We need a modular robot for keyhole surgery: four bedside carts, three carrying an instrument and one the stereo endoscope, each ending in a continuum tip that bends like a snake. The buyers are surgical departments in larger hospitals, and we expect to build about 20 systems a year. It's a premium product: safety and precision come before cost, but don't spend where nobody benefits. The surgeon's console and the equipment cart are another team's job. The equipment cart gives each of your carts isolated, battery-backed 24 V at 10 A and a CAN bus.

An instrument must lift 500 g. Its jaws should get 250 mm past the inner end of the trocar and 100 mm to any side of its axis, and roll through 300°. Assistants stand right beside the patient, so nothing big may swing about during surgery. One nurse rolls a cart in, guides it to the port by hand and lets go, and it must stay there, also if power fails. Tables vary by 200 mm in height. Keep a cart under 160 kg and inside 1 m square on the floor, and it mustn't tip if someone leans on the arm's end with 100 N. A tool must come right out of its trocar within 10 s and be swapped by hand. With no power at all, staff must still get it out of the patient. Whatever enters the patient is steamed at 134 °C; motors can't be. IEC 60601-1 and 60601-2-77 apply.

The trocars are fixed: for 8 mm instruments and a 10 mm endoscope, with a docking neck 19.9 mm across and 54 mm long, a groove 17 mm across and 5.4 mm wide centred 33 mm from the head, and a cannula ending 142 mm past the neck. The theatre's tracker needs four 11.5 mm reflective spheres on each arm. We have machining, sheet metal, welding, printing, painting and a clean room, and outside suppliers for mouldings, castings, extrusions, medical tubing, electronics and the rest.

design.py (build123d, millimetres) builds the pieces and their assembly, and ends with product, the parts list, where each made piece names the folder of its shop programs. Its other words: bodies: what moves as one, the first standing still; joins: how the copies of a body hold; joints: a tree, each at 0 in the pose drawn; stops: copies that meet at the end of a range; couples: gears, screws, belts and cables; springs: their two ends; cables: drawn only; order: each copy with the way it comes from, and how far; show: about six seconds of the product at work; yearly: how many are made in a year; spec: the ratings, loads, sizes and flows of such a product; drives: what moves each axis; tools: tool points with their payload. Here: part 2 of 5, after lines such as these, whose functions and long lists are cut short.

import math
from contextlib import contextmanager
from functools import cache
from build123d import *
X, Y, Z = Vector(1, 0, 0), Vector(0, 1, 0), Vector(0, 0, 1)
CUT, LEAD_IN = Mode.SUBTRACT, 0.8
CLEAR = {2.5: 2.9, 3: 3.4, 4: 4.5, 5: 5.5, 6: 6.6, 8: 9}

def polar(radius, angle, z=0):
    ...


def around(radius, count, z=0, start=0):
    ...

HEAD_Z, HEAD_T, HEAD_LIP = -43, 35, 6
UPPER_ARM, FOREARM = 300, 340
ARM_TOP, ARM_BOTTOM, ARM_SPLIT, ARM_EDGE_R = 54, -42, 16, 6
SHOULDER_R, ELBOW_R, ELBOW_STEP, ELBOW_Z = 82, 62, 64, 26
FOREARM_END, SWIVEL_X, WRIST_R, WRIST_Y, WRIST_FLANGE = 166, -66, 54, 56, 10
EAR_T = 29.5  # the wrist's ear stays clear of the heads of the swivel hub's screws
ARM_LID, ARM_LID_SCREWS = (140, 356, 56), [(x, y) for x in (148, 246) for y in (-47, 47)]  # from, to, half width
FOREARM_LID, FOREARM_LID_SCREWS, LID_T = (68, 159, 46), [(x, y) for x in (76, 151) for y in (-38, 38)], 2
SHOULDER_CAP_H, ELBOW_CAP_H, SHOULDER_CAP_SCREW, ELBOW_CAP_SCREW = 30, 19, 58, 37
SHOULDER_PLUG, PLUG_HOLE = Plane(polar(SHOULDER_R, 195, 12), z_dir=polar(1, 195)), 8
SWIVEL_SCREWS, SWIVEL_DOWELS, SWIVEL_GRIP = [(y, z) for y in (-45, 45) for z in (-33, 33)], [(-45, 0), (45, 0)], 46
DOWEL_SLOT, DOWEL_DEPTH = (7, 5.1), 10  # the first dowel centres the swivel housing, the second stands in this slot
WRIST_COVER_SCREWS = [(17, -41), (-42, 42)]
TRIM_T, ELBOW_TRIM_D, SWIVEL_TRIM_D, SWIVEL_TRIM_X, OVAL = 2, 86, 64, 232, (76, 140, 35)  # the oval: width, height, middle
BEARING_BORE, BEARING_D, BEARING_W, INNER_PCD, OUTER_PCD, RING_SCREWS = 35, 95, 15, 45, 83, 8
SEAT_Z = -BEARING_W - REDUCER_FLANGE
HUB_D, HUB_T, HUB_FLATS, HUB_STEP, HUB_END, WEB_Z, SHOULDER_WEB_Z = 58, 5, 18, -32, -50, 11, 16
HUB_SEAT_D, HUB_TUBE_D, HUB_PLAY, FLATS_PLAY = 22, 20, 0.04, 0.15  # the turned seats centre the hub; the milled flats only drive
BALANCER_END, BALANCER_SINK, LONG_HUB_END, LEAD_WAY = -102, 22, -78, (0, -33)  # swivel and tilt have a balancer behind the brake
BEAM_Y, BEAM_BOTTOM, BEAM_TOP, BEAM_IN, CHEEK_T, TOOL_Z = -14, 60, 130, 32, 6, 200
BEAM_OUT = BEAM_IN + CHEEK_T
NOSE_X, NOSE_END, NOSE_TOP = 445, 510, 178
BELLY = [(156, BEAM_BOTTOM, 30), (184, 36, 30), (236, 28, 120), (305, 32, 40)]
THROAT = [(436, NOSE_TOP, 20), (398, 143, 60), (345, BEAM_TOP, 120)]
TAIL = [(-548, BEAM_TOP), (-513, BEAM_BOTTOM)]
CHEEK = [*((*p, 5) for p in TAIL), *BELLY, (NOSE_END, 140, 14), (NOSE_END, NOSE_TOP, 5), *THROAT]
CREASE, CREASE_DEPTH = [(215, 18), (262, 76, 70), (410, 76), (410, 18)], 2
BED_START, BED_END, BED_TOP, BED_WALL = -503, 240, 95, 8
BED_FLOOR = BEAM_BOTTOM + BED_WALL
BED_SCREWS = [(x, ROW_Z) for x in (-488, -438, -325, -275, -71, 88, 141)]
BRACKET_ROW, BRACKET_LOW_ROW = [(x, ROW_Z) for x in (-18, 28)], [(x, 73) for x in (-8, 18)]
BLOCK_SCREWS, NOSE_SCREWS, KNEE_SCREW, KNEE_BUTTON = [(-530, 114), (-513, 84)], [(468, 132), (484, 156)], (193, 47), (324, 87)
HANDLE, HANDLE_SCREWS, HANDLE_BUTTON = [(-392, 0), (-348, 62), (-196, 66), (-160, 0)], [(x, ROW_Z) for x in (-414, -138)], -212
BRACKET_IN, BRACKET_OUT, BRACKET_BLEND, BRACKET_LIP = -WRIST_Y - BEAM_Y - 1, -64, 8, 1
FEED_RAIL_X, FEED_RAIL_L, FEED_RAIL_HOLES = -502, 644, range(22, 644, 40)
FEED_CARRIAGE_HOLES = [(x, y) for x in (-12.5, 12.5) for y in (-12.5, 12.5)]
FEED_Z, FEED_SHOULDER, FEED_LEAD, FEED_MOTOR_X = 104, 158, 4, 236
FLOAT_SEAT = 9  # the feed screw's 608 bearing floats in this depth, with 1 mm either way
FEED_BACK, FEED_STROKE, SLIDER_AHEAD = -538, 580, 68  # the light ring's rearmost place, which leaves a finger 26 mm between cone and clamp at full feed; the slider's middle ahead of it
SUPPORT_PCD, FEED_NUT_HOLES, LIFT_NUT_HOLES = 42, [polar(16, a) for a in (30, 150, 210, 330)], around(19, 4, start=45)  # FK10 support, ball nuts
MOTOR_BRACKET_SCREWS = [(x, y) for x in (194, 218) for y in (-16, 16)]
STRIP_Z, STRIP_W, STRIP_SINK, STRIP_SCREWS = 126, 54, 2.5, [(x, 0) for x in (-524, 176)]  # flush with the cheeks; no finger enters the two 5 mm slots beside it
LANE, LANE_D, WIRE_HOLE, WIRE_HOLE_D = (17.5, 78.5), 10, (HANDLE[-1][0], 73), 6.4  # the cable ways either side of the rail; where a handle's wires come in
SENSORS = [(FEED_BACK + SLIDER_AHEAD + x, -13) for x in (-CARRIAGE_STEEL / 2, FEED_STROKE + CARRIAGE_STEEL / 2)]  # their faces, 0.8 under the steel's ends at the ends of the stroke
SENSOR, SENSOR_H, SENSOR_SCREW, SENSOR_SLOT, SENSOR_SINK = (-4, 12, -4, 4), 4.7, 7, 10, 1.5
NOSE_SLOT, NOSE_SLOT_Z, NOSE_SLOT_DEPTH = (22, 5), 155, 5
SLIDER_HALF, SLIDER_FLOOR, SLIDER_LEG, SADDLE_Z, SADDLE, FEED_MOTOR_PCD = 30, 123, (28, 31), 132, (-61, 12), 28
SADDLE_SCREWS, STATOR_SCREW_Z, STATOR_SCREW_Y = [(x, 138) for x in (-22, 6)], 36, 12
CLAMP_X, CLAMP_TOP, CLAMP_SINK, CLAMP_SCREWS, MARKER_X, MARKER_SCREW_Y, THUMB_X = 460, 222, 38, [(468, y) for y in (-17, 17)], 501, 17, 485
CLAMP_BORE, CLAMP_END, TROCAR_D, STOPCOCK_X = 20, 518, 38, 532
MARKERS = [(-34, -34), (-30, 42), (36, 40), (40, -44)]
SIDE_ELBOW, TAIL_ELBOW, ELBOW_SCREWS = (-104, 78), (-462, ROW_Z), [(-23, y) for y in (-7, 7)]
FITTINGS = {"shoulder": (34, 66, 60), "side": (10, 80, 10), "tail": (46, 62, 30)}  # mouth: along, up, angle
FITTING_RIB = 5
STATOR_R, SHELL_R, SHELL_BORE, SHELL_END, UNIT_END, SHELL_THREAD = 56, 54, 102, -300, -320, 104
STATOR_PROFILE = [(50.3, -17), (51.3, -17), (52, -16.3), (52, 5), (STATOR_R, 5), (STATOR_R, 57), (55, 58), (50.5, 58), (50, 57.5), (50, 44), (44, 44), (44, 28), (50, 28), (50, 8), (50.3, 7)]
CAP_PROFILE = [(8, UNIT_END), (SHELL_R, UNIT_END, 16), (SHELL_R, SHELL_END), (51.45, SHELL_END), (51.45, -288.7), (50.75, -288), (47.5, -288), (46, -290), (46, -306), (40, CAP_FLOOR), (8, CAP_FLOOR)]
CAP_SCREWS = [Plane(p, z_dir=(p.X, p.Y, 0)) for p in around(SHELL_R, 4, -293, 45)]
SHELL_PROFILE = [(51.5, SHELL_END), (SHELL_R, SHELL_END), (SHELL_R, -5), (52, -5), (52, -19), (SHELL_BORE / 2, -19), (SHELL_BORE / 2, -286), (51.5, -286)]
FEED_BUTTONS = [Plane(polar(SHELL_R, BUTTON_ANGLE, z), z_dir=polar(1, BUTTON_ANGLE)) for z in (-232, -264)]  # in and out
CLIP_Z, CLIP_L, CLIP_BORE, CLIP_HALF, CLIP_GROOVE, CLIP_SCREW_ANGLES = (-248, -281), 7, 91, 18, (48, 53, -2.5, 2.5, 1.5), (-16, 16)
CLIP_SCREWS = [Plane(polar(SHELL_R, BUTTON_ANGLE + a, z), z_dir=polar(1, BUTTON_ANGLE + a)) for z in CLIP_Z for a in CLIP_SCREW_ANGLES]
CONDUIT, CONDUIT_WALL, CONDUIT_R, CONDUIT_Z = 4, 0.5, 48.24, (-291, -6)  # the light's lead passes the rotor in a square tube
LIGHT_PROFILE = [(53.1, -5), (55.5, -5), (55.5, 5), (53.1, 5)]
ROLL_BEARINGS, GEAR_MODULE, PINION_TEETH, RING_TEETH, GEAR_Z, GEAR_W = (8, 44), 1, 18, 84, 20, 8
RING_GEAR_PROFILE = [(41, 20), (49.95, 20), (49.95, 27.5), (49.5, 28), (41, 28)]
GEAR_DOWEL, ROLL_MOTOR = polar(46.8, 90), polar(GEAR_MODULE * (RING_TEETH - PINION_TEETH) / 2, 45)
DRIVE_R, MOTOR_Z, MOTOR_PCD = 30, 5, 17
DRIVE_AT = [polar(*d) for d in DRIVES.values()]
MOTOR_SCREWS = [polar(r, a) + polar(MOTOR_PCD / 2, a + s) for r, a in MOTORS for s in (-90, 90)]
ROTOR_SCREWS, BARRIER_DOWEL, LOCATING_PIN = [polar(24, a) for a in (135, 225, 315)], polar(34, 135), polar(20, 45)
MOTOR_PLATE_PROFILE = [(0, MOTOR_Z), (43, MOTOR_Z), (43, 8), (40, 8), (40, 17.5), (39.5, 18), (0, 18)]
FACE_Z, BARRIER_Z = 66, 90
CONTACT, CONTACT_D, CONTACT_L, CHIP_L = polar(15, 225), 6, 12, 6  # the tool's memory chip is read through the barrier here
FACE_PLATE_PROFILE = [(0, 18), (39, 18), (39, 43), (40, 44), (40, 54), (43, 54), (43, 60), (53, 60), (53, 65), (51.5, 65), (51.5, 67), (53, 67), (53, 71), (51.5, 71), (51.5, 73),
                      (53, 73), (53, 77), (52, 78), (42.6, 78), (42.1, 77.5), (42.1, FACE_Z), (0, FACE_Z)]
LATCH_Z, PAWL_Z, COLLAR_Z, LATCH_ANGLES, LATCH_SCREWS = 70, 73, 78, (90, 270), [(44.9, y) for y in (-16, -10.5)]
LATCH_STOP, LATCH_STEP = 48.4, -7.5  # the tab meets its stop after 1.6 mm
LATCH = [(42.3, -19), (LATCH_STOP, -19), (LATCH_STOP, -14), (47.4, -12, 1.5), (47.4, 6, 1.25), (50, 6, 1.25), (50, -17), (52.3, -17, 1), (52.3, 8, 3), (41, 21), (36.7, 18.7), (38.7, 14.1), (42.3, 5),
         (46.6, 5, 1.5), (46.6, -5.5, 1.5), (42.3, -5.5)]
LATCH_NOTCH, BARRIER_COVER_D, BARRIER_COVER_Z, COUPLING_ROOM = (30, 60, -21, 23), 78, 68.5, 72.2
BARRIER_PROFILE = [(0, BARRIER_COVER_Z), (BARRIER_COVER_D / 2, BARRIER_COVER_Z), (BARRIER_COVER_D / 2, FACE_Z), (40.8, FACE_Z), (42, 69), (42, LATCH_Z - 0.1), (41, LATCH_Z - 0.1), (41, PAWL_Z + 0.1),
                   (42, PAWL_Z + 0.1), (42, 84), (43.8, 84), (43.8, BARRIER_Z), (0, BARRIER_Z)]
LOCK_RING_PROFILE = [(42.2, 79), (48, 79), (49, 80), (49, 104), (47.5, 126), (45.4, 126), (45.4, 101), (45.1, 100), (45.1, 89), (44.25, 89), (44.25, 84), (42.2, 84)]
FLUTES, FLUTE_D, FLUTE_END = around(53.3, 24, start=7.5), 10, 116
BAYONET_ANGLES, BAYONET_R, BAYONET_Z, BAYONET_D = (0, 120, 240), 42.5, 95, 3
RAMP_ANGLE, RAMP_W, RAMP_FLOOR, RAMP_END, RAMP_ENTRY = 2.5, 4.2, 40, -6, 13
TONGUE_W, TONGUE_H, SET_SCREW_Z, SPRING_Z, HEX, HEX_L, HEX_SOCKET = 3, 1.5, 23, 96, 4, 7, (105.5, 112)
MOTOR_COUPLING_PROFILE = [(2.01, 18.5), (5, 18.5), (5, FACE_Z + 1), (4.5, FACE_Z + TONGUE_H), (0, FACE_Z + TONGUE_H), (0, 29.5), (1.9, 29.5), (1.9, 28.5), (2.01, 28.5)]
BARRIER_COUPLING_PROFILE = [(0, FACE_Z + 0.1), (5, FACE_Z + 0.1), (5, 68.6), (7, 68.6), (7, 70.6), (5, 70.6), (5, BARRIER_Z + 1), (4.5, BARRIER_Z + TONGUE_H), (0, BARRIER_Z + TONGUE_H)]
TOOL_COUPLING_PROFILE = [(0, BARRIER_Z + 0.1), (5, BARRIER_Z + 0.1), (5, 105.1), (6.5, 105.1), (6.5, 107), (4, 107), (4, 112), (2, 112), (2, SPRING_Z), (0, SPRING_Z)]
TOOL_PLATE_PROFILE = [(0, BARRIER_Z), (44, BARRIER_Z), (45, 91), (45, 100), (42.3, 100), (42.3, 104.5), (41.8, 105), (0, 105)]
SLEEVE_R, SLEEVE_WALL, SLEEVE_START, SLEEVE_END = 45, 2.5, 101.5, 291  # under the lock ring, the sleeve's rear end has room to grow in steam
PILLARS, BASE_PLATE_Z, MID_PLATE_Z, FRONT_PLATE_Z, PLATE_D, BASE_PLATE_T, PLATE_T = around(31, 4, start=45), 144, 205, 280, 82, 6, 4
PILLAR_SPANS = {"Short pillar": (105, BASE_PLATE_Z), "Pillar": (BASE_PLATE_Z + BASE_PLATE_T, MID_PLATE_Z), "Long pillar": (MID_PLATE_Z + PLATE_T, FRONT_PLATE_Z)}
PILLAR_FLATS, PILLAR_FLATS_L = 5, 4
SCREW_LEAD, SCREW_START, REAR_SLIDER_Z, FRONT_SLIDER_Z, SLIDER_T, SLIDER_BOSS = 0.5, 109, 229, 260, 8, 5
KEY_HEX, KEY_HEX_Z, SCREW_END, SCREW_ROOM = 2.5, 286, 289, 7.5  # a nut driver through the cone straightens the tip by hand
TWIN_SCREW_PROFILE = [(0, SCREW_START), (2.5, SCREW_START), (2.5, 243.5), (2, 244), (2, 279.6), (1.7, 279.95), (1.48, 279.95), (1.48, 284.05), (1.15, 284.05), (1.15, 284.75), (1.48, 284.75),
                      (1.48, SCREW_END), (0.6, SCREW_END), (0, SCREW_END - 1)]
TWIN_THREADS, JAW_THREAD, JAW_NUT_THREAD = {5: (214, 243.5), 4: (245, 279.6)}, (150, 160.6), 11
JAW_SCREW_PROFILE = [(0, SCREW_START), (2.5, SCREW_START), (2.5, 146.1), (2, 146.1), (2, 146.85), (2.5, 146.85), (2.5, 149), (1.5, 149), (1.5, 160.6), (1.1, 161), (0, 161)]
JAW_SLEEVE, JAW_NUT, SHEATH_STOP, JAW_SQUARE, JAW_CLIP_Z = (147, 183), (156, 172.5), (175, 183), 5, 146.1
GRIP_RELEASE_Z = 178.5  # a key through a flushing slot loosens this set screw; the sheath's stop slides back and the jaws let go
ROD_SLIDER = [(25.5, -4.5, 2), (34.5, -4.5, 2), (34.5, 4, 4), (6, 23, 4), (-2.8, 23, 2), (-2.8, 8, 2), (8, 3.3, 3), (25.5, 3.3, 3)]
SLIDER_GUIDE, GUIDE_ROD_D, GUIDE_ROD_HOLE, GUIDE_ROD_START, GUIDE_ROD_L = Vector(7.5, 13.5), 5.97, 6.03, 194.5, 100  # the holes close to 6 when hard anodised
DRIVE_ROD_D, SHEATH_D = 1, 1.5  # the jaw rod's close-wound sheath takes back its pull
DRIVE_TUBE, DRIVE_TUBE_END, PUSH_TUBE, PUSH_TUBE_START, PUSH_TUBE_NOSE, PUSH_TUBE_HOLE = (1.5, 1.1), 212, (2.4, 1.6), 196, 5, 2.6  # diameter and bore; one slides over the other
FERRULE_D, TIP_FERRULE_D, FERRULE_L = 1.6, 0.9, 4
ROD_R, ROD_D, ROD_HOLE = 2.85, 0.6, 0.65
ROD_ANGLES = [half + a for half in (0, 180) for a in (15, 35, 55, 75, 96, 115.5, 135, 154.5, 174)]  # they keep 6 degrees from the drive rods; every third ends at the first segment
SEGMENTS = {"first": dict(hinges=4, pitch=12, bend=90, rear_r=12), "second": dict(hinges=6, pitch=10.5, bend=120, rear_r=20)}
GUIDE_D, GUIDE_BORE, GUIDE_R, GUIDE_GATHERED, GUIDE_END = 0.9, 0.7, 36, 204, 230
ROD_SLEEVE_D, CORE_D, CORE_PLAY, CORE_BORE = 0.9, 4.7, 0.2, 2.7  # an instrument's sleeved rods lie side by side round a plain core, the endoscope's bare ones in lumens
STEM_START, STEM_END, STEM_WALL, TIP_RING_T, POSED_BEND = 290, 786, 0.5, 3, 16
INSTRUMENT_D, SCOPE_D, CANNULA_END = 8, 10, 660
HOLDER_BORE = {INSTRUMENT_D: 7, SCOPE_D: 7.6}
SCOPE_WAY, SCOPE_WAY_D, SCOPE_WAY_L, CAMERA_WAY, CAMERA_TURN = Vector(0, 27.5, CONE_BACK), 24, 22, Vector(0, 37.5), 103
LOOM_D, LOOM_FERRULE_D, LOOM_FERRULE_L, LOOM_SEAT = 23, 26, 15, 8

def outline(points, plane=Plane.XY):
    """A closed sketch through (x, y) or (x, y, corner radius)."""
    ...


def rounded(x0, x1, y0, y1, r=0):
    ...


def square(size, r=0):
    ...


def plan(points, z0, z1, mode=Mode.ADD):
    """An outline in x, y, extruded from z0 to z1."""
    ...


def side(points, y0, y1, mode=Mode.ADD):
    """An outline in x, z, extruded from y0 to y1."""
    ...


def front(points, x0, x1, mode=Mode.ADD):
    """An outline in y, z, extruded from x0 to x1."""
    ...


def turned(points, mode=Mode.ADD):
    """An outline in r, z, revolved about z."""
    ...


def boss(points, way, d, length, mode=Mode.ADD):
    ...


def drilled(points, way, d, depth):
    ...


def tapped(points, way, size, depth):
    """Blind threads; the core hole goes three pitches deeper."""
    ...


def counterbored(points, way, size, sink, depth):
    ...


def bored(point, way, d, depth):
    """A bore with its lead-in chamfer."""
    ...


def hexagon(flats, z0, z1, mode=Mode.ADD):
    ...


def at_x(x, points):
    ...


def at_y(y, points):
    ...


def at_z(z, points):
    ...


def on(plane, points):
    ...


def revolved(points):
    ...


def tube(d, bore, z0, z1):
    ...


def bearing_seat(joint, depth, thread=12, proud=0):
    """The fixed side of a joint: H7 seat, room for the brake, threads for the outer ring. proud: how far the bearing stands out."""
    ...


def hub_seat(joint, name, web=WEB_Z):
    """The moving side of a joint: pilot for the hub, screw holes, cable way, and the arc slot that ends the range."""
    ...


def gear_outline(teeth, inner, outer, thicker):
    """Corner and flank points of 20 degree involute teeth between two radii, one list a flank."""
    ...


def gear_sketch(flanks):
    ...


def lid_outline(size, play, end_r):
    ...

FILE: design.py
def make_upper_arm():
    with BuildPart() as arm:
        with BuildSketch(Plane.XY.offset(ARM_BOTTOM)) as shape:
            Circle(SHOULDER_R)
            SlotCenterPoint((UPPER_ARM / 2, 0), (UPPER_ARM, 0), 2 * ELBOW_R)
            fillet(shape.vertices().filter_by_position(Axis.X, 40, 70), 150)
        extrude(amount=ARM_TOP - ARM_BOTTOM)
        fillet(arm.edges().group_by(Axis.Z)[-1], ARM_EDGE_R)
        plan(rounded(UPPER_ARM - ELBOW_STEP, 400, -70, 70), ARM_SPLIT - 0.5, ARM_TOP, CUT)
        drilled([(0, 0, ARM_TOP)], -Z, 106, ARM_TOP - HEAD_Z - SHOULDER_WEB_Z)
        plan(rounded(30, 72, -13, 13, 12), 5, ARM_TOP, CUT)
        plan(rounded(156, 228, -52, 52, 14), ARM_BOTTOM, ARM_TOP - 8, CUT)
        plan(rounded(62, 134, -52, 52, 14), ARM_BOTTOM, ARM_TOP - 8, CUT)
        plan(rounded(110, 180, -36, 36), ARM_BOTTOM, ARM_TOP - 8, CUT)
        plan(rounded(200, UPPER_ARM, -22, 22, 12), ARM_BOTTOM, -20, CUT)
        plan(lid_outline(ARM_LID, 0, 55), ARM_BOTTOM, ARM_BOTTOM + LID_T, CUT)
        hub_seat(Plane.XY.offset(HEAD_Z), "shoulder", SHOULDER_WEB_Z)
        bearing_seat(Plane((UPPER_ARM, 0, ELBOW_Z)), ELBOW_Z - ARM_BOTTOM, proud=ELBOW_Z - ARM_SPLIT + 0.5)
        tapped(at_z(ARM_BOTTOM + LID_T, ARM_LID_SCREWS), Z, 3, 8)
        tapped(around(SHOULDER_CAP_SCREW, 2, ARM_TOP, 90), -Z, 4, 10)
        drilled([SHOULDER_PLUG.origin], -SHOULDER_PLUG.z_dir, PLUG_HOLE, 32)
    return arm.part


def make_forearm():
    with BuildPart() as arm:
        with BuildSketch(Plane.XY.offset(ARM_BOTTOM)):
            Circle(ELBOW_R)
            add(outline([(0, -ELBOW_R), (70, -ELBOW_R, 200), (140, -52, 200), (FOREARM_END + 20, -52), (FOREARM_END + 20, 52), (140, 52, 200), (70, ELBOW_R, 200), (0, ELBOW_R)]))
        extrude(amount=ARM_TOP - ARM_BOTTOM)
        fillet(arm.edges().group_by(Axis.Z)[-1], ARM_EDGE_R)
        plan(rounded(FOREARM_END, 250, -70, 70), ARM_BOTTOM, ARM_TOP, CUT)
        plan(rounded(-70, ELBOW_STEP, -70, 70), ARM_BOTTOM, ARM_SPLIT + 0.5, CUT)
        drilled([(0, 0, ELBOW_Z + 1)], -Z, BEARING_D + 2, 12)  # labyrinth gap round the bearing
        drilled([(0, 0, ELBOW_Z + WEB_Z)], Z, 56, 20)
        plan(rounded(0, 52, -8, 8, 7.5), ELBOW_Z + WEB_Z, ARM_TOP, CUT)
        plan(rounded(84, FOREARM_END - 23, -42, 42, 14), ARM_BOTTOM, ARM_TOP - 7, CUT)
        plan(lid_outline(FOREARM_LID, 0, 12), ARM_BOTTOM, ARM_BOTTOM + LID_T, CUT)
        drilled([(FOREARM_END, 0, 43.5)], -X, 12, FOREARM_END - 47)  # cable ways
        drilled([(FOREARM_END, 0, 0)], -X, 16, 30)
        drilled(at_x(FOREARM_END, [LEAD_WAY]), -X, 8, 30)
        hub_seat(Plane.XY.offset(ELBOW_Z), "elbow")
        tapped(at_z(ARM_BOTTOM + LID_T, FOREARM_LID_SCREWS), Z, 3, 8)
        tapped(around(ELBOW_CAP_SCREW, 2, ARM_TOP, 90), -Z, 4, 10)
        tapped(at_x(FOREARM_END, SWIVEL_SCREWS), -X, 6, 17)
        drilled(at_x(FOREARM_END, SWIVEL_DOWELS), -X, 5, 9)
    return arm.part


def lid(size, end_r, screws):
    with BuildPart() as plate:
        plan(lid_outline(size, 0.4, end_r), ARM_BOTTOM, ARM_BOTTOM + LID_T)
        drilled(at_z(ARM_BOTTOM, screws), Z, CLEAR[3], LID_T)
    return plate.part


def make_upper_arm_lid():
    return lid(ARM_LID, 55, ARM_LID_SCREWS)


def make_forearm_lid():
    return lid(FOREARM_LID, 12, FOREARM_LID_SCREWS)


def make_swivel_housing():
    end = FOREARM + SWIVEL_X
    with BuildPart() as housing:
        front(rounded(-WRIST_Y, WRIST_Y, -WRIST_R, ARM_TOP, 12), FOREARM_END, end)
        bearing_seat(Plane.YZ.offset(end), end - FOREARM_END)
        counterbored(at_x(end, SWIVEL_SCREWS), -X, 6, end - FOREARM_END - SWIVEL_GRIP, end - FOREARM_END)
        hole, slot = at_x(FOREARM_END, SWIVEL_DOWELS)
        drilled([hole], X, 5, DOWEL_DEPTH)
        with BuildSketch(Plane(slot, Y, X)):
            SlotOverall(*DOWEL_SLOT)
        extrude(amount=DOWEL_DEPTH, mode=CUT)
        drilled([(SWIVEL_TRIM_X, 0, ARM_TOP)], -Z, SWIVEL_TRIM_D + 0.6, 1)
    return housing.part


TILT_JOINT = Plane((0, -WRIST_Y, 0), X + Z, -Y)
WRIST_BACK = SWIVEL_X + 1 + WRIST_FLANGE


def wrist_barrel(back, r, y0, y1, mode=Mode.ADD):
    with BuildSketch(Plane.XZ.offset(-y0)) as shape:
        with BuildLine():
            Polyline((0, r), (back, r), (back, -r), (0, -r))
            ThreePointArc((0, -r), (r, 0), (0, r))
        make_face()
    extrude(shape.sketch, y1 - y0, Y, mode=mode)


def make_wrist():
    with BuildPart() as wrist:
        wrist_barrel(SWIVEL_X + 1, WRIST_R, -WRIST_Y, EAR_T - WRIST_Y)
        front([(-WRIST_Y, -WRIST_R), (WRIST_Y, -WRIST_R, 20), (WRIST_Y, WRIST_R, 20), (-WRIST_Y, WRIST_R)], SWIVEL_X + 1, WRIST_BACK)
        hub_seat(Plane.YZ.offset(SWIVEL_X), "swivel")
        bearing_seat(TILT_JOINT, EAR_T)
        tapped(at_y(EAR_T - WRIST_Y, WRIST_COVER_SCREWS), -Y, 3, 7)
    return wrist.part


def make_wrist_cover():
    y0 = EAR_T - WRIST_Y
    with BuildPart() as room:
        wrist_barrel(WRIST_BACK - 5, WRIST_R - 3, y0 - 1, WRIST_Y - 3)
        fillet(room.edges().group_by(Axis.Y)[-1].sort_by(Axis.X)[1:], 17)
        boss(at_y(y0 - 1, WRIST_COVER_SCREWS), Y, 14, 90, CUT)
    with BuildPart() as cover:
        wrist_barrel(WRIST_BACK + 0.3, WRIST_R, y0, WRIST_Y)
        fillet(cover.edges().group_by(Axis.Y)[-1].sort_by(Axis.X)[1:], 20)
        add(room.part, mode=CUT)
        counterbored(at_y(WRIST_Y, WRIST_COVER_SCREWS), -Y, 3, WRIST_Y - y0 - 6, WRIST_Y - y0)
    return cover.part


def oval(play):
    width, height, middle = OVAL
    return rounded(play - width / 2, width / 2 - play, middle - height / 2 + play, middle + height / 2 - play, 35 - play)


def bracket_outline(out=0):
    return rounded(-50 - out, 50 + out, -50 - out, 120 + out, 47 + out)


def bracket_foot():
    """The hollow blend in which the bracket runs out into the cheek."""
    lip = -BEAM_OUT - BRACKET_LIP
    with BuildPart() as foot:
        side(bracket_outline(2 * BRACKET_BLEND), lip, -BEAM_OUT)
        side(bracket_outline(), lip - BRACKET_BLEND - 2, lip)
        fillet(foot.faces().filter_by(Axis.Y).sort_by(Axis.Y)[1].inner_wires()[0].edges(), BRACKET_BLEND)
        side(bracket_outline(BRACKET_BLEND - 1), BRACKET_OUT, 0, Mode.INTERSECT)
        side(rounded(-70, 70, -70, BEAM_BOTTOM), BRACKET_OUT, 0, CUT)
    return foot.part


def make_tilt_bracket():
    foot = bracket_foot()
    joint = Plane((0, BRACKET_IN + 1, 0), Z, -Y)
    with BuildPart() as bracket:
        side(bracket_outline(), BRACKET_OUT, -BEAM_OUT)
        fillet(bracket.edges().group_by(Axis.Y)[0], BRACKET_BLEND)
        add(foot)
        side(rounded(-60, 60, -60, BEAM_BOTTOM), BRACKET_IN, 0, CUT)
        side(oval(0), BRACKET_OUT, BRACKET_OUT + TRIM_T, CUT)
        drilled([(0, BRACKET_OUT, 0)], Y, 56, joint.origin.Y - WEB_Z - BRACKET_OUT)
        hub_seat(joint, "tilt")
        counterbored(at_y(BRACKET_OUT, BRACKET_ROW + BRACKET_LOW_ROW), Y, 6, 10, 30)
    return bracket.part


def hub_profile(end):
    seat, pipe = ((d - HUB_PLAY) / 2 for d in (HUB_SEAT_D, HUB_TUBE_D))
    return [(7, HUB_T), (28.5, HUB_T), (28.96, 4.5), (28.96, 0), (17.49, 0), (17.49, -5.5), (17, -6), (seat, -6), (seat, HUB_STEP + 1), (pipe, HUB_STEP), (pipe, end + 0.5), (pipe - 0.5, end), (7, end)]


def joint_hub(end):
    """Two flats drive the reducer's flexspline, and retaining compound fills their play. Behind them the hub shields the cables from the fast shaft."""
    with BuildPart() as hub:
        turned(hub_profile(end))
        drilled(around(INNER_PCD / 2, RING_SCREWS), Z, CLEAR[4], HUB_T)
        for s in (-1, 1):
            plan(rounded(-15, 15, s * (HUB_FLATS - FLATS_PLAY) / 2, s * 15), BALANCER_END, SEAT_Z, CUT)
    return hub.part


def make_joint_hub():
    return joint_hub(HUB_END)


def make_long_hub():
    return joint_hub(LONG_HUB_END)


def cap_profile(foot, top, height, hollow):
    """A flared cap, from inside its hollow out and up to its top."""
    return [(hollow, height - 9), (hollow, 0), (foot, 0), (foot, 4.5), (top + 1, height * 0.6, 10), (top, height, 3)]


SHOULDER_CAP_PROFILE = [*cap_profile(SHOULDER_R - 4, 67, SHOULDER_CAP_H, 51), (9, SHOULDER_CAP_H), (9, SHOULDER_CAP_H - 9)]
ELBOW_CAP_PROFILE = [*cap_profile(ELBOW_R - 4, 50, ELBOW_CAP_H, 30), (ELBOW_TRIM_D / 2 + 0.3, ELBOW_CAP_H), (ELBOW_TRIM_D / 2 + 0.3, ELBOW_CAP_H - TRIM_T), (0, ELBOW_CAP_H - TRIM_T), (0, ELBOW_CAP_H - 9)]


def make_shoulder_cap():
    with BuildPart() as cap:
        turned(SHOULDER_CAP_PROFILE)
        counterbored(around(SHOULDER_CAP_SCREW, 2, SHOULDER_CAP_H, 90), -Z, 4, SHOULDER_CAP_H - 4, SHOULDER_CAP_H)
        drilled([(-y, x, SHOULDER_CAP_H) for x, y in ELBOW_SCREWS], -Z, 2.8, 9)
    return cap.part


def make_elbow_cap():
    with BuildPart() as cap:
        turned(ELBOW_CAP_PROFILE)
        counterbored(around(ELBOW_CAP_SCREW, 2, ELBOW_CAP_H, 90), -Z, 4, ELBOW_CAP_H - 4, ELBOW_CAP_H)
    return cap.part


def make_elbow_trim():
    return tube(ELBOW_TRIM_D, 0, 0, TRIM_T)


def make_swivel_trim():
    return tube(SWIVEL_TRIM_D, 0, 0, TRIM_T)


def make_tilt_trim():
    with BuildPart() as trim:
        side(oval(0.3), BRACKET_OUT, BRACKET_OUT + TRIM_T)
    return trim.part


def mouth(kind):
    along, up, angle = FITTINGS[kind]
    return Plane((along, 0, up), X.rotate(Axis.Y, angle), Z.rotate(Axis.Y, angle))


def neck(kind):
    along, up, angle = FITTINGS[kind]
    return Plane((along * 0.28, 0, up * 0.6), X.rotate(Axis.Y, angle / 2), Z.rotate(Axis.Y, angle / 2))


def fitting(kind):
    """A loom elbow: flange, leaning neck with a rib along either side, and collar."""
    end = mouth(kind)
    sections = Plane.XY.offset(5), neck(kind), end.offset(-12)
    with BuildPart() as elbow:
        plan(rounded(-29, 21, -18, 18, 8), 0, 5)
        for plane, across in zip(sections, (35.5, 39, 31)):
            with BuildSketch(plane):
                Rectangle(FITTING_RIB, across)
        loft()
        for sizes, mode in (((34, 33, 27), Mode.ADD), ((18, 18, 18), CUT)):
            for plane, d in zip(sections, sizes):
                with BuildSketch(plane):
                    Circle(d / 2)
            loft(mode=mode)
        boss([end.origin], -end.z_dir, 32, 12)
        seat = [(0, 0), (LOOM_FERRULE_D / 2 + 0.2, 0), (LOOM_FERRULE_D / 2 + 0.2, -LOOM_SEAT - 0.5), (9, -11.5), (9, -12), (0, -12)]
        revolve(outline(seat, Plane(end.origin, end.x_dir, -end.y_dir)), Axis(end.origin, end.z_dir), mode=CUT)
        drilled([(0, 0, 0)], Z, 18, 5)
        drilled(at_z(0, ELBOW_SCREWS), Z, CLEAR[4], 5)
    return elbow.part


def make_shoulder_fitting():
    return fitting("shoulder")


def make_side_fitting():
    return fitting("side")


def make_tail_fitting():
    return fitting("tail")


# ================================================================ beam
SIDE_SEAT = Plane((SIDE_ELBOW[0], BEAM_OUT, SIDE_ELBOW[1]), -X, Y)
TAIL_SEAT = Plane((TAIL_ELBOW[0], -BEAM_OUT, TAIL_ELBOW[1]), -X.rotate(Axis.Y, -35), -Y)
FEED_SEAT = Plane((FEED_SHOULDER, 0, FEED_Z), Y, -X)


def make_beam_bed():
    inside = BEAM_IN - BED_WALL
    with BuildPart() as bed:
        front(rounded(-BEAM_IN, BEAM_IN, BEAM_BOTTOM, BED_TOP), BED_START, BED_END)
        front(rounded(-inside, inside, BED_FLOOR, BED_TOP), BED_START, BED_END, CUT)
        drilled([(FEED_RAIL_X + x, 0, BED_FLOOR) for x in FEED_RAIL_HOLES], -Z, 3, BED_WALL)
        drilled(at_z(BEAM_BOTTOM, MOTOR_BRACKET_SCREWS), Z, 4, BED_WALL)
        drilled(at_y(-BEAM_IN, [TAIL_ELBOW]), Y, 16, BED_WALL)
        for s in (-1, 1):
            drilled(at_y(s * BEAM_IN, BED_SCREWS + HANDLE_SCREWS + (BRACKET_ROW if s > 0 else [])), -Y * s, 4, BED_WALL)
            drilled(at_y(s * BEAM_IN, [WIRE_HOLE]), -Y * s, WIRE_HOLE_D, BED_WALL)
        for x, y in SENSORS:
            with BuildSketch(Plane.XY.offset(BED_FLOOR)):
                SlotCenterPoint((x + (SENSOR[0] + SENSOR[1]) / 2, y), (x + SENSOR[1], y), SENSOR_SLOT)
            extrude(amount=-SENSOR_SINK, mode=CUT)
            drilled([(x + SENSOR_SCREW, y, BEAM_BOTTOM)], Z, CLEAR[3], BED_WALL)
        drilled(at_y(-BEAM_IN, BRACKET_ROW + BRACKET_LOW_ROW), Y, 6, BED_WALL)
        drilled(at_y(BEAM_IN, [SIDE_ELBOW]), -Y, 16, BED_WALL)
    return bed.part


def cheek(s):
    """A side of the beam with its knee and nose; s = 1 left, -1 right."""
    with BuildPart() as plate:
        side(CHEEK, s * BEAM_IN, s * BEAM_OUT)
        fillet(plate.edges().group_by(Axis.Y)[-1 if s > 0 else 0], 3)
        side(CREASE, s * (BEAM_OUT - CREASE_DEPTH), s * BEAM_OUT, CUT)
        counterbored(at_y(s * BEAM_OUT, BED_SCREWS + BLOCK_SCREWS + NOSE_SCREWS + [KNEE_SCREW] + (BRACKET_ROW if s > 0 else [])), -Y * s, 4, 2.5, CHEEK_T)
        drilled(at_y(s * BEAM_OUT, HANDLE_SCREWS), -Y * s, CLEAR[4], CHEEK_T)
        drilled(at_y(s * BEAM_OUT, [KNEE_BUTTON]), -Y * s, 12, CHEEK_T)
        drilled(at_y(s * BEAM_OUT, [WIRE_HOLE]), -Y * s, WIRE_HOLE_D, CHEEK_T)
        seat = SIDE_SEAT if s > 0 else TAIL_SEAT
        drilled([seat.origin], -Y * s, 16, CHEEK_T)
        drilled(on(seat, ELBOW_SCREWS), -Y * s, 4, CHEEK_T)
        if s < 0:
            drilled(at_y(-BEAM_OUT, BRACKET_ROW + BRACKET_LOW_ROW), Y, CLEAR[6], CHEEK_T)
    return plate.part


def make_left_cheek():
    return cheek(1)


def make_right_cheek():
    return cheek(-1)


def make_handle():
    """y runs out from the cheek."""
    (x0, _), (x1, y1), (x2, y2), (x3, _) = HANDLE
    with BuildPart() as handle:
        plan([(x0 - 11, 0), (x1 - 5, y1 + 9, 20), (x2 + 5, y2 + 9, 12), (x3 + 11, 0), (x3 - 10, 0), (x2 - 5, y2 - 9, 8), (x1 + 5, y1 - 9, 8), (x0 + 11, 0)], -12, 12)
        fillet([e for z in (0, -1) for e in handle.edges().group_by(Axis.Z)[z] if e.center().Y > 1], 5)
        side(rounded(HANDLE_SCREWS[0][0] - 8, x0 + 11, -18, 18, 8), 0, 6)
        side(rounded(x3 - 10, HANDLE_SCREWS[1][0] + 8, -18, 18, 8), 0, 6)
        drilled([(x, 0, 0) for x, _ in HANDLE_SCREWS], Y, CLEAR[4], 6)
        boss([(HANDLE_BUTTON, y2 + 10, 0)], -Y, 20, 14)
        drilled([(HANDLE_BUTTON, y2 + 10, 0)], -Y, 12.3, 14)
        knee = Vector(x2 - 2, y2)
        drilled([knee], Vector(x3, 0) - knee, 4, 82)  # the button's lead
        drilled([knee + X], -X, 3.6, 12)
        side(rounded(x3 - 4.5, x3 + 4.5, -16, 16, 2), 0, 4, CUT)
    return handle.part


def make_tail_block():
    with BuildPart() as block:
        side([*TAIL, (BED_START, BEAM_BOTTOM), (BED_START, BEAM_TOP)], -BEAM_IN, BEAM_IN)
        side(rounded(STRIP_SCREWS[0][0] - 9, BED_START, STRIP_Z, BEAM_TOP), -BEAM_IN, BEAM_IN, CUT)
        bored((BED_START, 0, FEED_Z), -X, 22, FLOAT_SEAT)  # 608 bearing
        drilled([(BED_START, 0, FEED_Z)], -X, 16, 12)
        drilled([(BED_START, 0, FEED_Z)], -X, 8, 40)  # a key reaches the feed screw
        tapped(at_z(STRIP_Z, STRIP_SCREWS[:1]), -Z, 4, 9)
        for s in (-1, 1):
            tapped(at_y(s * BEAM_IN, BLOCK_SCREWS), -Y * s, 4, 9)
    return block.part


def make_motor_bracket():
    x0, x1, half = FEED_SHOULDER + 10, FEED_MOTOR_X, BEAM_IN - BED_WALL - 0.05
    with BuildPart() as bracket:
        side([(x0, BED_FLOOR), (x1, BED_FLOOR), (x1, STRIP_Z), (x1 - 6, STRIP_Z), (x1 - 6, BED_FLOOR + 5), (x0 + 16, BED_FLOOR + 5), (x0 + 16, STRIP_Z), (x0, STRIP_Z)], -half, half)
        bored((x0, 0, FEED_Z), X, 34, 16)
        drilled(on(FEED_SEAT, around(SUPPORT_PCD / 2, 4, -10, 45)), X, 4, 16)
        drilled([(x1, 0, FEED_Z)], -X, 22, 6)
        drilled([(x1, s * FEED_MOTOR_PCD / 2, FEED_Z) for s in (-1, 1)], -X, CLEAR[3], 6)
        drilled([(x0, s * LANE[0], LANE[1]) for s in (-1, 1)], X, LANE_D, x1 - x0)
        drilled(at_z(STRIP_Z, STRIP_SCREWS[1:]), -Z, 4, 8)
        drilled(at_z(BED_FLOOR, MOTOR_BRACKET_SCREWS), Z, CLEAR[4], 5)
    return bracket.part


def make_slot_strip():
    with BuildPart() as strip:
        plan(rounded(STRIP_SCREWS[0][0] - 8, STRIP_SCREWS[1][0] + 8, -STRIP_W / 2, STRIP_W / 2, 2), STRIP_Z, BEAM_TOP)
        counterbored(at_z(BEAM_TOP, STRIP_SCREWS), -Z, 4, STRIP_SINK, BEAM_TOP - STRIP_Z)
    return strip.part


def make_feed_slider():
    """Sits on the carriage and holds the ball nut; its two legs pass either side of the slot strip."""
    z0, (inside, outside) = BED_FLOOR + 16, SLIDER_LEG
    half = [(21, z0), (21, 97), (outside, 97), (outside, 144), (inside, 144), (inside, SLIDER_FLOOR)]
    with BuildPart() as slider:
        front(half + [(-y, z) for y, z in half[::-1]], -SLIDER_HALF, SLIDER_HALF)
        bored((SLIDER_HALF, 0, FEED_Z), -X, 24.2, 32)
        drilled([(SLIDER_HALF, 0, FEED_Z)], -X, 14, 60)
        counterbored(at_z(SLIDER_FLOOR, FEED_CARRIAGE_HOLES), -Z, 3, SLIDER_FLOOR - z0 - 5, 40)
        tapped([(SLIDER_HALF, p.X, FEED_Z + p.Y) for p in FEED_NUT_HOLES], -X, 4, 8)
        for s in (-1, 1):
            drilled(at_y(s * outside, SADDLE_SCREWS), -Y * s, CLEAR[4], outside - inside)
    return slider.part


def make_saddle():
    half = SLIDER_LEG[0] - 0.02
    with BuildPart() as saddle:
        front(rounded(-half, half, SADDLE_Z, 148), *SADDLE)
        drilled([(SADDLE[0], 0, TOOL_Z)], X, 2 * STATOR_R, SADDLE[1] - SADDLE[0])
        counterbored([(STATOR_SCREW_Z - SLIDER_AHEAD, s * STATOR_SCREW_Y, SADDLE_Z) for s in (-1, 1)], Z, 5, 6, 20)
        for s in (-1, 1):
            tapped(at_y(s * half, SADDLE_SCREWS), -Y * s, 4, 11)
    return saddle.part


NOSE_LOW = BELLY[-1][1] + (140 - BELLY[-1][1]) * (NOSE_X - BELLY[-1][0]) / (NOSE_END - BELLY[-1][0])


def make_knee_cover():
    """Hood and belly between the cheeks, round the feed motor."""
    half, end, start = BEAM_IN - 0.1, NOSE_X - 0.2, STRIP_SCREWS[1][0] + 9
    with BuildPart() as cover:
        side([(160, 59), (160, 57), *BELLY[1:], (end, NOSE_LOW), (end, NOSE_TOP), *THROAT, (start, BEAM_TOP), (start, 59)], -half, half)
        with BuildSketch(Plane.YZ.offset(start)):
            with BuildLine():
                crown = ThreePointArc((2 - half, BEAM_TOP - 1), (0, BEAM_TOP + 12), (half - 2, BEAM_TOP - 1))
                Line(crown @ 1, crown @ 0)
            make_face()
        extrude(amount=230)
        side([(162, 60), (185, 39, 27), (236, 31, 117), (304, 35, 37), (end - 3, NOSE_LOW + 2), (end - 3, 172), (436, 172), (400, 139), (346, BEAM_TOP - 3), (162, BEAM_TOP - 3)], -half, half, CUT)
        side(rounded(KNEE_SCREW[0] - 5, KNEE_SCREW[0] + 5, 37, KNEE_SCREW[1] + 5), -half, half)
        for s in (-1, 1):
            drilled(at_y(s * half, [KNEE_SCREW]), -Y * s, 2.8, 14)
    return cover.part


def make_nose_block():
    with BuildPart() as block:
        side([(NOSE_X, NOSE_LOW), (NOSE_END, 140, 14), (NOSE_END, NOSE_TOP), (NOSE_X, NOSE_TOP)], -BEAM_IN, BEAM_IN)
        tapped(at_z(NOSE_TOP, CLAMP_SCREWS), -Z, 5, 12)
        with BuildSketch(Plane((NOSE_END, 0, NOSE_SLOT_Z), Y, X)):
            SlotOverall(*NOSE_SLOT)
        extrude(amount=-NOSE_SLOT_DEPTH, mode=CUT)
        for s in (-1, 1):
            tapped(at_y(s * BEAM_IN, NOSE_SCREWS), -Y * s, 4, 9)
    return block.part

def make_trocar_clamp():
    """The trocar's neck lies in a closed bore, which takes the port's side loads."""
    with BuildPart() as clamp:
        front([(-24, NOSE_TOP), (24, NOSE_TOP), (24, CLAMP_TOP, 3), (-24, CLAMP_TOP, 3)], CLAMP_X, NOSE_END)
        boss([(NOSE_END, 0, TOOL_Z)], X, TROCAR_D, CLAMP_END - NOSE_END)
        bored((CLAMP_END, 0, TOOL_Z), -X, CLAMP_BORE, CLAMP_END - CLAMP_X)
        counterbored(at_z(CLAMP_TOP, CLAMP_SCREWS), -Z, 5, CLAMP_SINK, CLAMP_TOP - NOSE_TOP)
        tapped([(MARKER_X, s * MARKER_SCREW_Y, CLAMP_TOP) for s in (-1, 1)], -Z, 4, 8.5)
        drilled([(THUMB_X, 0, CLAMP_TOP)], -Z, 5, 16)
    return clamp.part


def make_marker_cross():
    with BuildPart() as cross:
        with BuildSketch():
            SlotCenterPoint((0, 0), (0, MARKER_SCREW_Y), 14)
            for x, y in MARKERS:
                SlotCenterPoint((x / 2, y / 2), (x, y), 9)
        extrude(amount=3)
        drilled([(0, s * MARKER_SCREW_Y, 0) for s in (-1, 1)], Z, CLEAR[4], 3)
        drilled(at_z(0, MARKERS), Z, 3, 3)
    return cross.part


# ================================================================ motor unit and sterile barrier
def make_stator():
    with BuildPart() as stator:
        turned(STATOR_PROFILE)
        drilled([(s * STATOR_SCREW_Y, -STATOR_R, STATOR_SCREW_Z) for s in (-1, 1)], Y, 5, 16)
        drilled([GEAR_DOWEL + Z * 28], Z, 3, 16)
        drilled([(0, -STATOR_R, 0)], Y, 3.4, 8)  # the light's lead
    return stator.part


def make_motor_shell():
    with BuildPart() as shell:
        turned(SHELL_PROFILE)
        for seat in FEED_BUTTONS:
            drilled([seat.offset(1).origin], -seat.z_dir, 16, 7)
        with Locations(*CAP_SCREWS, *CLIP_SCREWS):
            Cylinder(CLEAR[3] / 2, 8, mode=CUT)
    return shell.part


def make_motor_cap():
    with BuildPart() as cap:
        turned(CAP_PROFILE)
        with Locations(*CAP_SCREWS):
            Cylinder(1.5, 18, mode=CUT)
        plan(rounded(-CONDUIT / 2 - 0.1, CONDUIT / 2 + 0.1, -SHELL_R, 0), SHELL_END, 0, CUT)  # holds the conduit's end
    return cap.part


def make_lead_conduit():
    with BuildPart() as conduit:
        plan(square(CONDUIT), *CONDUIT_Z)
        plan(square(CONDUIT - 2 * CONDUIT_WALL), *CONDUIT_Z, CUT)
    return conduit.part


def make_lead_clip():
    """Holds the feed buttons' leads against the shell"""
    with BuildPart() as clip:
        turned(rounded(CLIP_BORE / 2, SHELL_BORE / 2, -CLIP_L / 2, CLIP_L / 2))
        plan(rounded(0, SHELL_R, -CLIP_HALF, CLIP_HALF), -CLIP_L, CLIP_L, Mode.INTERSECT)
        plan(rounded(*CLIP_GROOVE), -CLIP_L, CLIP_L, CUT)
        for angle in CLIP_SCREW_ANGLES:
            drilled([polar(SHELL_R, angle)], polar(-1, angle), 3, 10)
    return clip.part


def make_light_ring():
    return revolved(LIGHT_PROFILE)


def ring_gaps():
    return [[p.rotate(Axis.Z, 45) for p in flank] for flank in gear_outline(RING_TEETH, 40.9, 43.25, 0.12)]


def make_ring_gear():
    with BuildPart() as gear:
        turned(RING_GEAR_PROFILE)
        extrude(gear_sketch(ring_gaps()), GEAR_W, Z, mode=CUT)
        drilled([GEAR_DOWEL + Z * 28], -Z, 3.1, 10)
    return gear.part


def make_roll_pinion():
    with BuildPart() as pinion:
        extrude(gear_sketch(gear_outline(PINION_TEETH, 7.75, 10, -0.06)), GEAR_W, Z)
        with BuildSketch(Plane.XY.offset(GEAR_Z)):
            Circle(2.01)
            split(bisect_by=Plane.YZ.offset(1.51), keep=Keep.BOTTOM)
        extrude(amount=GEAR_W, mode=CUT)
    return pinion.part


def make_motor_plate():
    seats = at_z(MOTOR_Z, [*DRIVE_AT, ROLL_MOTOR])
    with BuildPart() as plate:
        turned(MOTOR_PLATE_PROFILE)
        drilled(seats, Z, 10.1, 13)
        counterbored(at_z(18, MOTOR_SCREWS), -Z, 2.5, 8, 13)
        drilled(at_z(MOTOR_Z, ROTOR_SCREWS), Z, 4, 13)
        drilled([CONTACT + Z * MOTOR_Z], Z, CLEAR[4], 13)
    return plate.part


def make_face_plate():
    with BuildPart() as plate:
        turned(FACE_PLATE_PROFILE)
        drilled(at_z(FACE_Z, DRIVE_AT), -Z, 10.2, 48)
        drilled([ROLL_MOTOR + Z * 18], Z, 22, 11)
        counterbored(at_z(FACE_Z, ROTOR_SCREWS), -Z, 4, 29.5, 48)
        drilled([BARRIER_DOWEL + Z * FACE_Z], -Z, 5, 10)
        drilled([CONTACT + Z * FACE_Z], -Z, CONTACT_D + 0.05, CONTACT_L)
        drilled([CONTACT + Z * FACE_Z], -Z, CLEAR[4], 48)
        for angle in LATCH_ANGLES:
            seat = Plane.XY.offset(LATCH_Z).rotated((0, 0, angle))
            extrude(outline(rounded(*LATCH_NOTCH), seat), COLLAR_Z - LATCH_Z, Z, mode=CUT)
            tapped(on(seat, LATCH_SCREWS), -Z, 2.5, 6)
    return plate.part


def tongue(z):
    for s in (-1, 1):
        plan(rounded(-8, 8, s * TONGUE_W / 2, s * 8), z, z + TONGUE_H, CUT)


def tongue_slot(z):
    plan(rounded(-8, 8, -TONGUE_W / 2 - 0.03, TONGUE_W / 2 + 0.03), z, z + TONGUE_H + 0.1, CUT)


def make_motor_coupling():
    with BuildPart() as coupling:
        turned(MOTOR_COUPLING_PROFILE)
        tongue(FACE_Z)
        drilled([(5, 0, SET_SCREW_Z)], -X, 3, 5)
    return coupling.part


def make_barrier_coupling():
    with BuildPart() as coupling:
        turned(BARRIER_COUPLING_PROFILE)
        tongue_slot(FACE_Z)
        tongue(BARRIER_Z)
    return coupling.part


def make_barrier_plate():
    """Each coupling's flange is shut in between plate and cover, where it forms a labyrinth and gives way until its tongue drops in"""
    with BuildPart() as plate:
        turned(BARRIER_PROFILE)
        drilled(at_z(FACE_Z, DRIVE_AT), Z, 10.2, 24)
        drilled(at_z(FACE_Z, DRIVE_AT), Z, 14.5, COUPLING_ROOM - FACE_Z)
        drilled([BARRIER_DOWEL + Z * FACE_Z], Z, 5.1, 8)
        drilled([LOCATING_PIN + Z * BARRIER_Z], -Z, 5, 9)
        drilled([CONTACT + Z * FACE_Z], Z, CONTACT_D, 24)
    return plate.part


def make_barrier_cover():
    with BuildPart() as cover:
        turned(rounded(0, BARRIER_COVER_D / 2, FACE_Z, BARRIER_COVER_Z))
        drilled(at_z(FACE_Z, DRIVE_AT), Z, 10.2, 3)
        drilled(at_z(FACE_Z, [BARRIER_DOWEL, CONTACT]), Z, CLEAR[6], 3)
    return cover.part


def make_barrier_latch():
    """A rocker on a 0.8 leaf: the barrier's 22 degree nose lifts the pawl, and 8 N on the tab frees it after 1 mm. On its stop the leaf sees 310 MPa."""
    with BuildPart() as latch:
        plan(LATCH, LATCH_Z, COLLAR_Z)
        drilled([(0, 0, PAWL_Z)], Z, 84.6, COLLAR_Z - PAWL_Z)
        plan(rounded(40, 49, -20, LATCH_STEP), PAWL_Z, COLLAR_Z, CUT)
        drilled(at_z(LATCH_Z, LATCH_SCREWS), Z, CLEAR[2.5], PAWL_Z - LATCH_Z)
    return latch.part


def make_lock_ring():
    """Turns on the barrier; its three pins run up the tool's ramps and draw it in."""
    with BuildPart() as ring:
        turned(LOCK_RING_PROFILE)
        drilled(at_z(FLUTE_END, FLUTES), -Z, FLUTE_D, FLUTE_END - COLLAR_Z)
        for angle in BAYONET_ANGLES:
            drilled([polar(BAYONET_R, angle, BAYONET_Z)], polar(1, angle), BAYONET_D, 8)
    return ring.part


# ================================================================ tool
def make_tool_coupling():
    with BuildPart() as coupling:
        turned(TOOL_COUPLING_PROFILE)
        tongue_slot(BARRIER_Z)
        hexagon(HEX + 0.05, *HEX_SOCKET, CUT)
    return coupling.part


def make_tool_rear_plate():
    with BuildPart() as plate:
        turned(TOOL_PLATE_PROFILE)
        drilled(at_z(BARRIER_Z, DRIVE_AT), Z, 10.2, 15)
        drilled(at_z(BARRIER_Z, PILLARS), Z, 3, 15)
        drilled([LOCATING_PIN + Z * BARRIER_Z], Z, 5.1, 15)
        drilled([CONTACT + Z * BARRIER_Z], Z, CONTACT_D + 0.05, CHIP_L)
        drilled([CONTACT + Z * BARRIER_Z], Z, CLEAR[3], 15)
        for angle in BAYONET_ANGLES:
            seat = Plane(polar(RAMP_FLOOR, angle, BAYONET_Z), polar(1, angle + 90), polar(1, angle))
            with BuildSketch(seat):
                with Locations(Rot(0, 0, -RAMP_ANGLE) * Pos((RAMP_ENTRY + RAMP_END) / 2, (RAMP_W - BAYONET_D) / 2)):
                    SlotCenterToCenter(RAMP_ENTRY - RAMP_END, RAMP_W)
                SlotCenterPoint((RAMP_ENTRY, -5), (RAMP_ENTRY, -0.5), 7)
            extrude(amount=SLEEVE_R - RAMP_FLOOR, mode=CUT)
    return plate.part


def rod_angles(segment, d=INSTRUMENT_D):
    """Six and twelve rods in an instrument, four and four in the endoscope."""
    angles = [a for k, a in enumerate(ROD_ANGLES) if (k % 3 == 0) == (segment == "first")]
    return angles if d == INSTRUMENT_D else [angles[n] for n in ((0, 1, 3, 4) if segment == "first" else (0, 3, 6, 9))]


def drive_rod_holes(z):
    return [p for s in SEGMENTS.values() for p in around(s["rear_r"], 4, z)]


def guide_rod_holes(z):
    return [Vector(SLIDER_GUIDE.X, hand * SLIDER_GUIDE.Y, z).rotate(Axis.Z, a) for a in range(0, 360, 90) for hand in (1, -1)]


def frame_plate(z, thickness, bearing):
    boss([(0, 0, z)], Z, PLATE_D, thickness)
    drilled(at_z(z, PILLARS), Z, 3.1, thickness)
    drilled(at_z(z, DRIVE_AT[:4]), Z, bearing, thickness)


def make_tool_base_plate():
    with BuildPart() as plate:
        frame_plate(BASE_PLATE_Z, BASE_PLATE_T, 5.1)
        drilled([(0, 0, BASE_PLATE_Z)], Z, 5.1, BASE_PLATE_T)
        drilled([(0, 0, BASE_PLATE_Z + 2)], Z, 10.05, 4)
        drilled(drive_rod_holes(BASE_PLATE_Z), Z, DRIVE_TUBE[0] + 0.1, BASE_PLATE_T)
        drilled([polar(s["rear_r"], a, BASE_PLATE_Z) for name, s in SEGMENTS.items() for a in rod_angles(name)], Z, GUIDE_D + 0.1, BASE_PLATE_T)
    return plate.part


def make_tool_middle_plate():
    with BuildPart() as plate:
        frame_plate(MID_PLATE_Z, PLATE_T, 5.1)
        drilled([(0, 0, MID_PLATE_Z)], Z, 10.05, PLATE_T)
        drilled(drive_rod_holes(MID_PLATE_Z), Z, PUSH_TUBE_HOLE, PLATE_T)
        drilled(guide_rod_holes(MID_PLATE_Z), Z, GUIDE_ROD_HOLE, PLATE_T)
        drilled([CAMERA_WAY + Z * MID_PLATE_Z], Z, CLEAR[3], PLATE_T)
    return plate.part


def make_tool_front_plate():
    with BuildPart() as plate:
        frame_plate(FRONT_PLATE_Z, PLATE_T, 3.05)
        drilled([(0, 0, FRONT_PLATE_Z)], Z, 10.05, PLATE_T)
        drilled(guide_rod_holes(FRONT_PLATE_Z), Z, GUIDE_ROD_HOLE, PLATE_T)
        drilled([CAMERA_WAY + Z * FRONT_PLATE_Z], Z, CLEAR[3], PLATE_T)
    return plate.part


def pillar_profile(piece):
    length = PILLAR_SPANS[piece][1] - PILLAR_SPANS[piece][0]
    return [(0, -11), (1.1, -11), (1.5, -10.6), (1.5, -1.1), (1.15, -1.1), (1.15, 0), (3, 0), (3, length), (0, length)]


def pillar(piece):
    profile = pillar_profile(piece)
    top = profile[-1][1]
    with BuildPart() as post:
        turned(profile)
        tapped([(0, 0, top)], -Z, 3, 9)
        for s in (-1, 1):
            plan(rounded(-3, 3, s * PILLAR_FLATS / 2, s * 4), top - PILLAR_FLATS_L, top, CUT)
    return post.part


def make_short_pillar():
    return pillar("Short pillar")


def make_pillar():
    return pillar("Pillar")


def make_long_pillar():
    return pillar("Long pillar")


def drive_screw(profile, *more_hexagons):
    with BuildPart() as screw:
        turned(profile)
        for flats, z0, z1 in ((HEX, SCREW_START, SCREW_START + HEX_L), *more_hexagons):
            with BuildSketch(Plane.XY.offset(z0)):
                Circle(3)
                RegularPolygon(flats / math.sqrt(3), 6, mode=CUT)
            extrude(amount=z1 - z0, mode=CUT)
    return screw.part


def make_twin_screw():
    """M5 x 0.5 right-hand behind, M4 x 0.5 left-hand in front."""
    return drive_screw(TWIN_SCREW_PROFILE, (KEY_HEX, KEY_HEX_Z, SCREW_END))


def make_jaw_screw():
    return drive_screw(JAW_SCREW_PROFILE)


def rod_slider(thread):
    """Reaches a quarter turn round from its screw, past the boss for its guide rod, to its push tube. Its neighbours' guide rod and push tube pass through it."""
    with BuildPart() as slider:
        plan(ROD_SLIDER, -SLIDER_T / 2, SLIDER_T / 2)
        drilled([(DRIVE_R, 0, -SLIDER_T / 2)], Z, thread, SLIDER_T)
        boss([SLIDER_GUIDE - Z * SLIDER_T / 2], -Z, 9.6, SLIDER_BOSS)
        drilled([SLIDER_GUIDE + Z * SLIDER_T / 2], -Z, round(GUIDE_ROD_D), SLIDER_T + SLIDER_BOSS)
        drilled([(SLIDER_GUIDE.Y, SLIDER_GUIDE.X, -SLIDER_T / 2)], Z, CLEAR[6], SLIDER_T)
        drilled([(0, s["rear_r"], -SLIDER_T / 2) for s in SEGMENTS.values()], Z, PUSH_TUBE_HOLE, SLIDER_T)
    return slider.part


def make_rear_slider():
    return rod_slider(5)


def make_front_slider():
    return rod_slider(4)


def make_jaw_sleeve():
    with BuildPart() as sleeve:
        turned(rounded(0, 5, *JAW_SLEEVE))
        plan(square(JAW_SQUARE + 0.1), *JAW_SLEEVE, CUT)
        drilled([(5, 0, GRIP_RELEASE_Z)], -X, 3, 4)
    return sleeve.part


def make_jaw_nut():
    with BuildPart() as nut:
        plan(square(JAW_SQUARE), *JAW_NUT)
        tapped([(0, 0, JAW_NUT[0])], Z, 3, JAW_NUT_THREAD)
        drilled([(0, 0, JAW_NUT[1])], -Z, TIP_FERRULE_D + 0.1, 6)
    return nut.part


def make_sheath_stop():
    with BuildPart() as stop:
        plan(square(JAW_SQUARE), *SHEATH_STOP)
        drilled([(0, 0, SHEATH_STOP[1])], -Z, SHEATH_D + 0.1, 4)
        drilled([(0, 0, SHEATH_STOP[0])], Z, 0.8, 4)
    return stop.part


def make_drive_tube():
    return tube(*DRIVE_TUBE, BASE_PLATE_Z, DRIVE_TUBE_END)


def push_tube(slider_z):
    """Soldered into its slider; the nose is crimped on the drive rod's ferrule."""
    return tube(*PUSH_TUBE, PUSH_TUBE_START - slider_z, SLIDER_T / 2 + PUSH_TUBE_NOSE)


def make_rear_push_tube():
    return push_tube(REAR_SLIDER_Z)


def make_front_push_tube():
    return push_tube(FRONT_SLIDER_Z)


GUIDE_BUSH_PROFILE = rounded(CORE_BORE / 2, CORE_D / 2, MID_PLATE_Z, GUIDE_END)


def make_guide_bush():
    """Spreads the guide tubes against the stem holder's bore, where they are potted."""
    return revolved(GUIDE_BUSH_PROFILE)


LUMENS = [polar(ROD_R, a) for a in ROD_ANGLES]


def core(bore, z0, z1):
    with BuildPart() as profile:
        with BuildSketch(Plane.XY.offset(z0)):
            Circle((bore - CORE_PLAY) / 2)
            Circle(CORE_BORE / 2, mode=CUT)
            with Locations(*LUMENS):
                Circle(GUIDE_BORE / 2, mode=CUT)
        extrude(amount=z1 - z0)
    return profile.part


def make_holder_core():
    return core(HOLDER_BORE[SCOPE_D], GUIDE_END, STEM_START)


def make_scope_stem_core():
    return core(SCOPE_D - 2 * STEM_WALL, STEM_START, STEM_END - TIP_RING_T / 2)
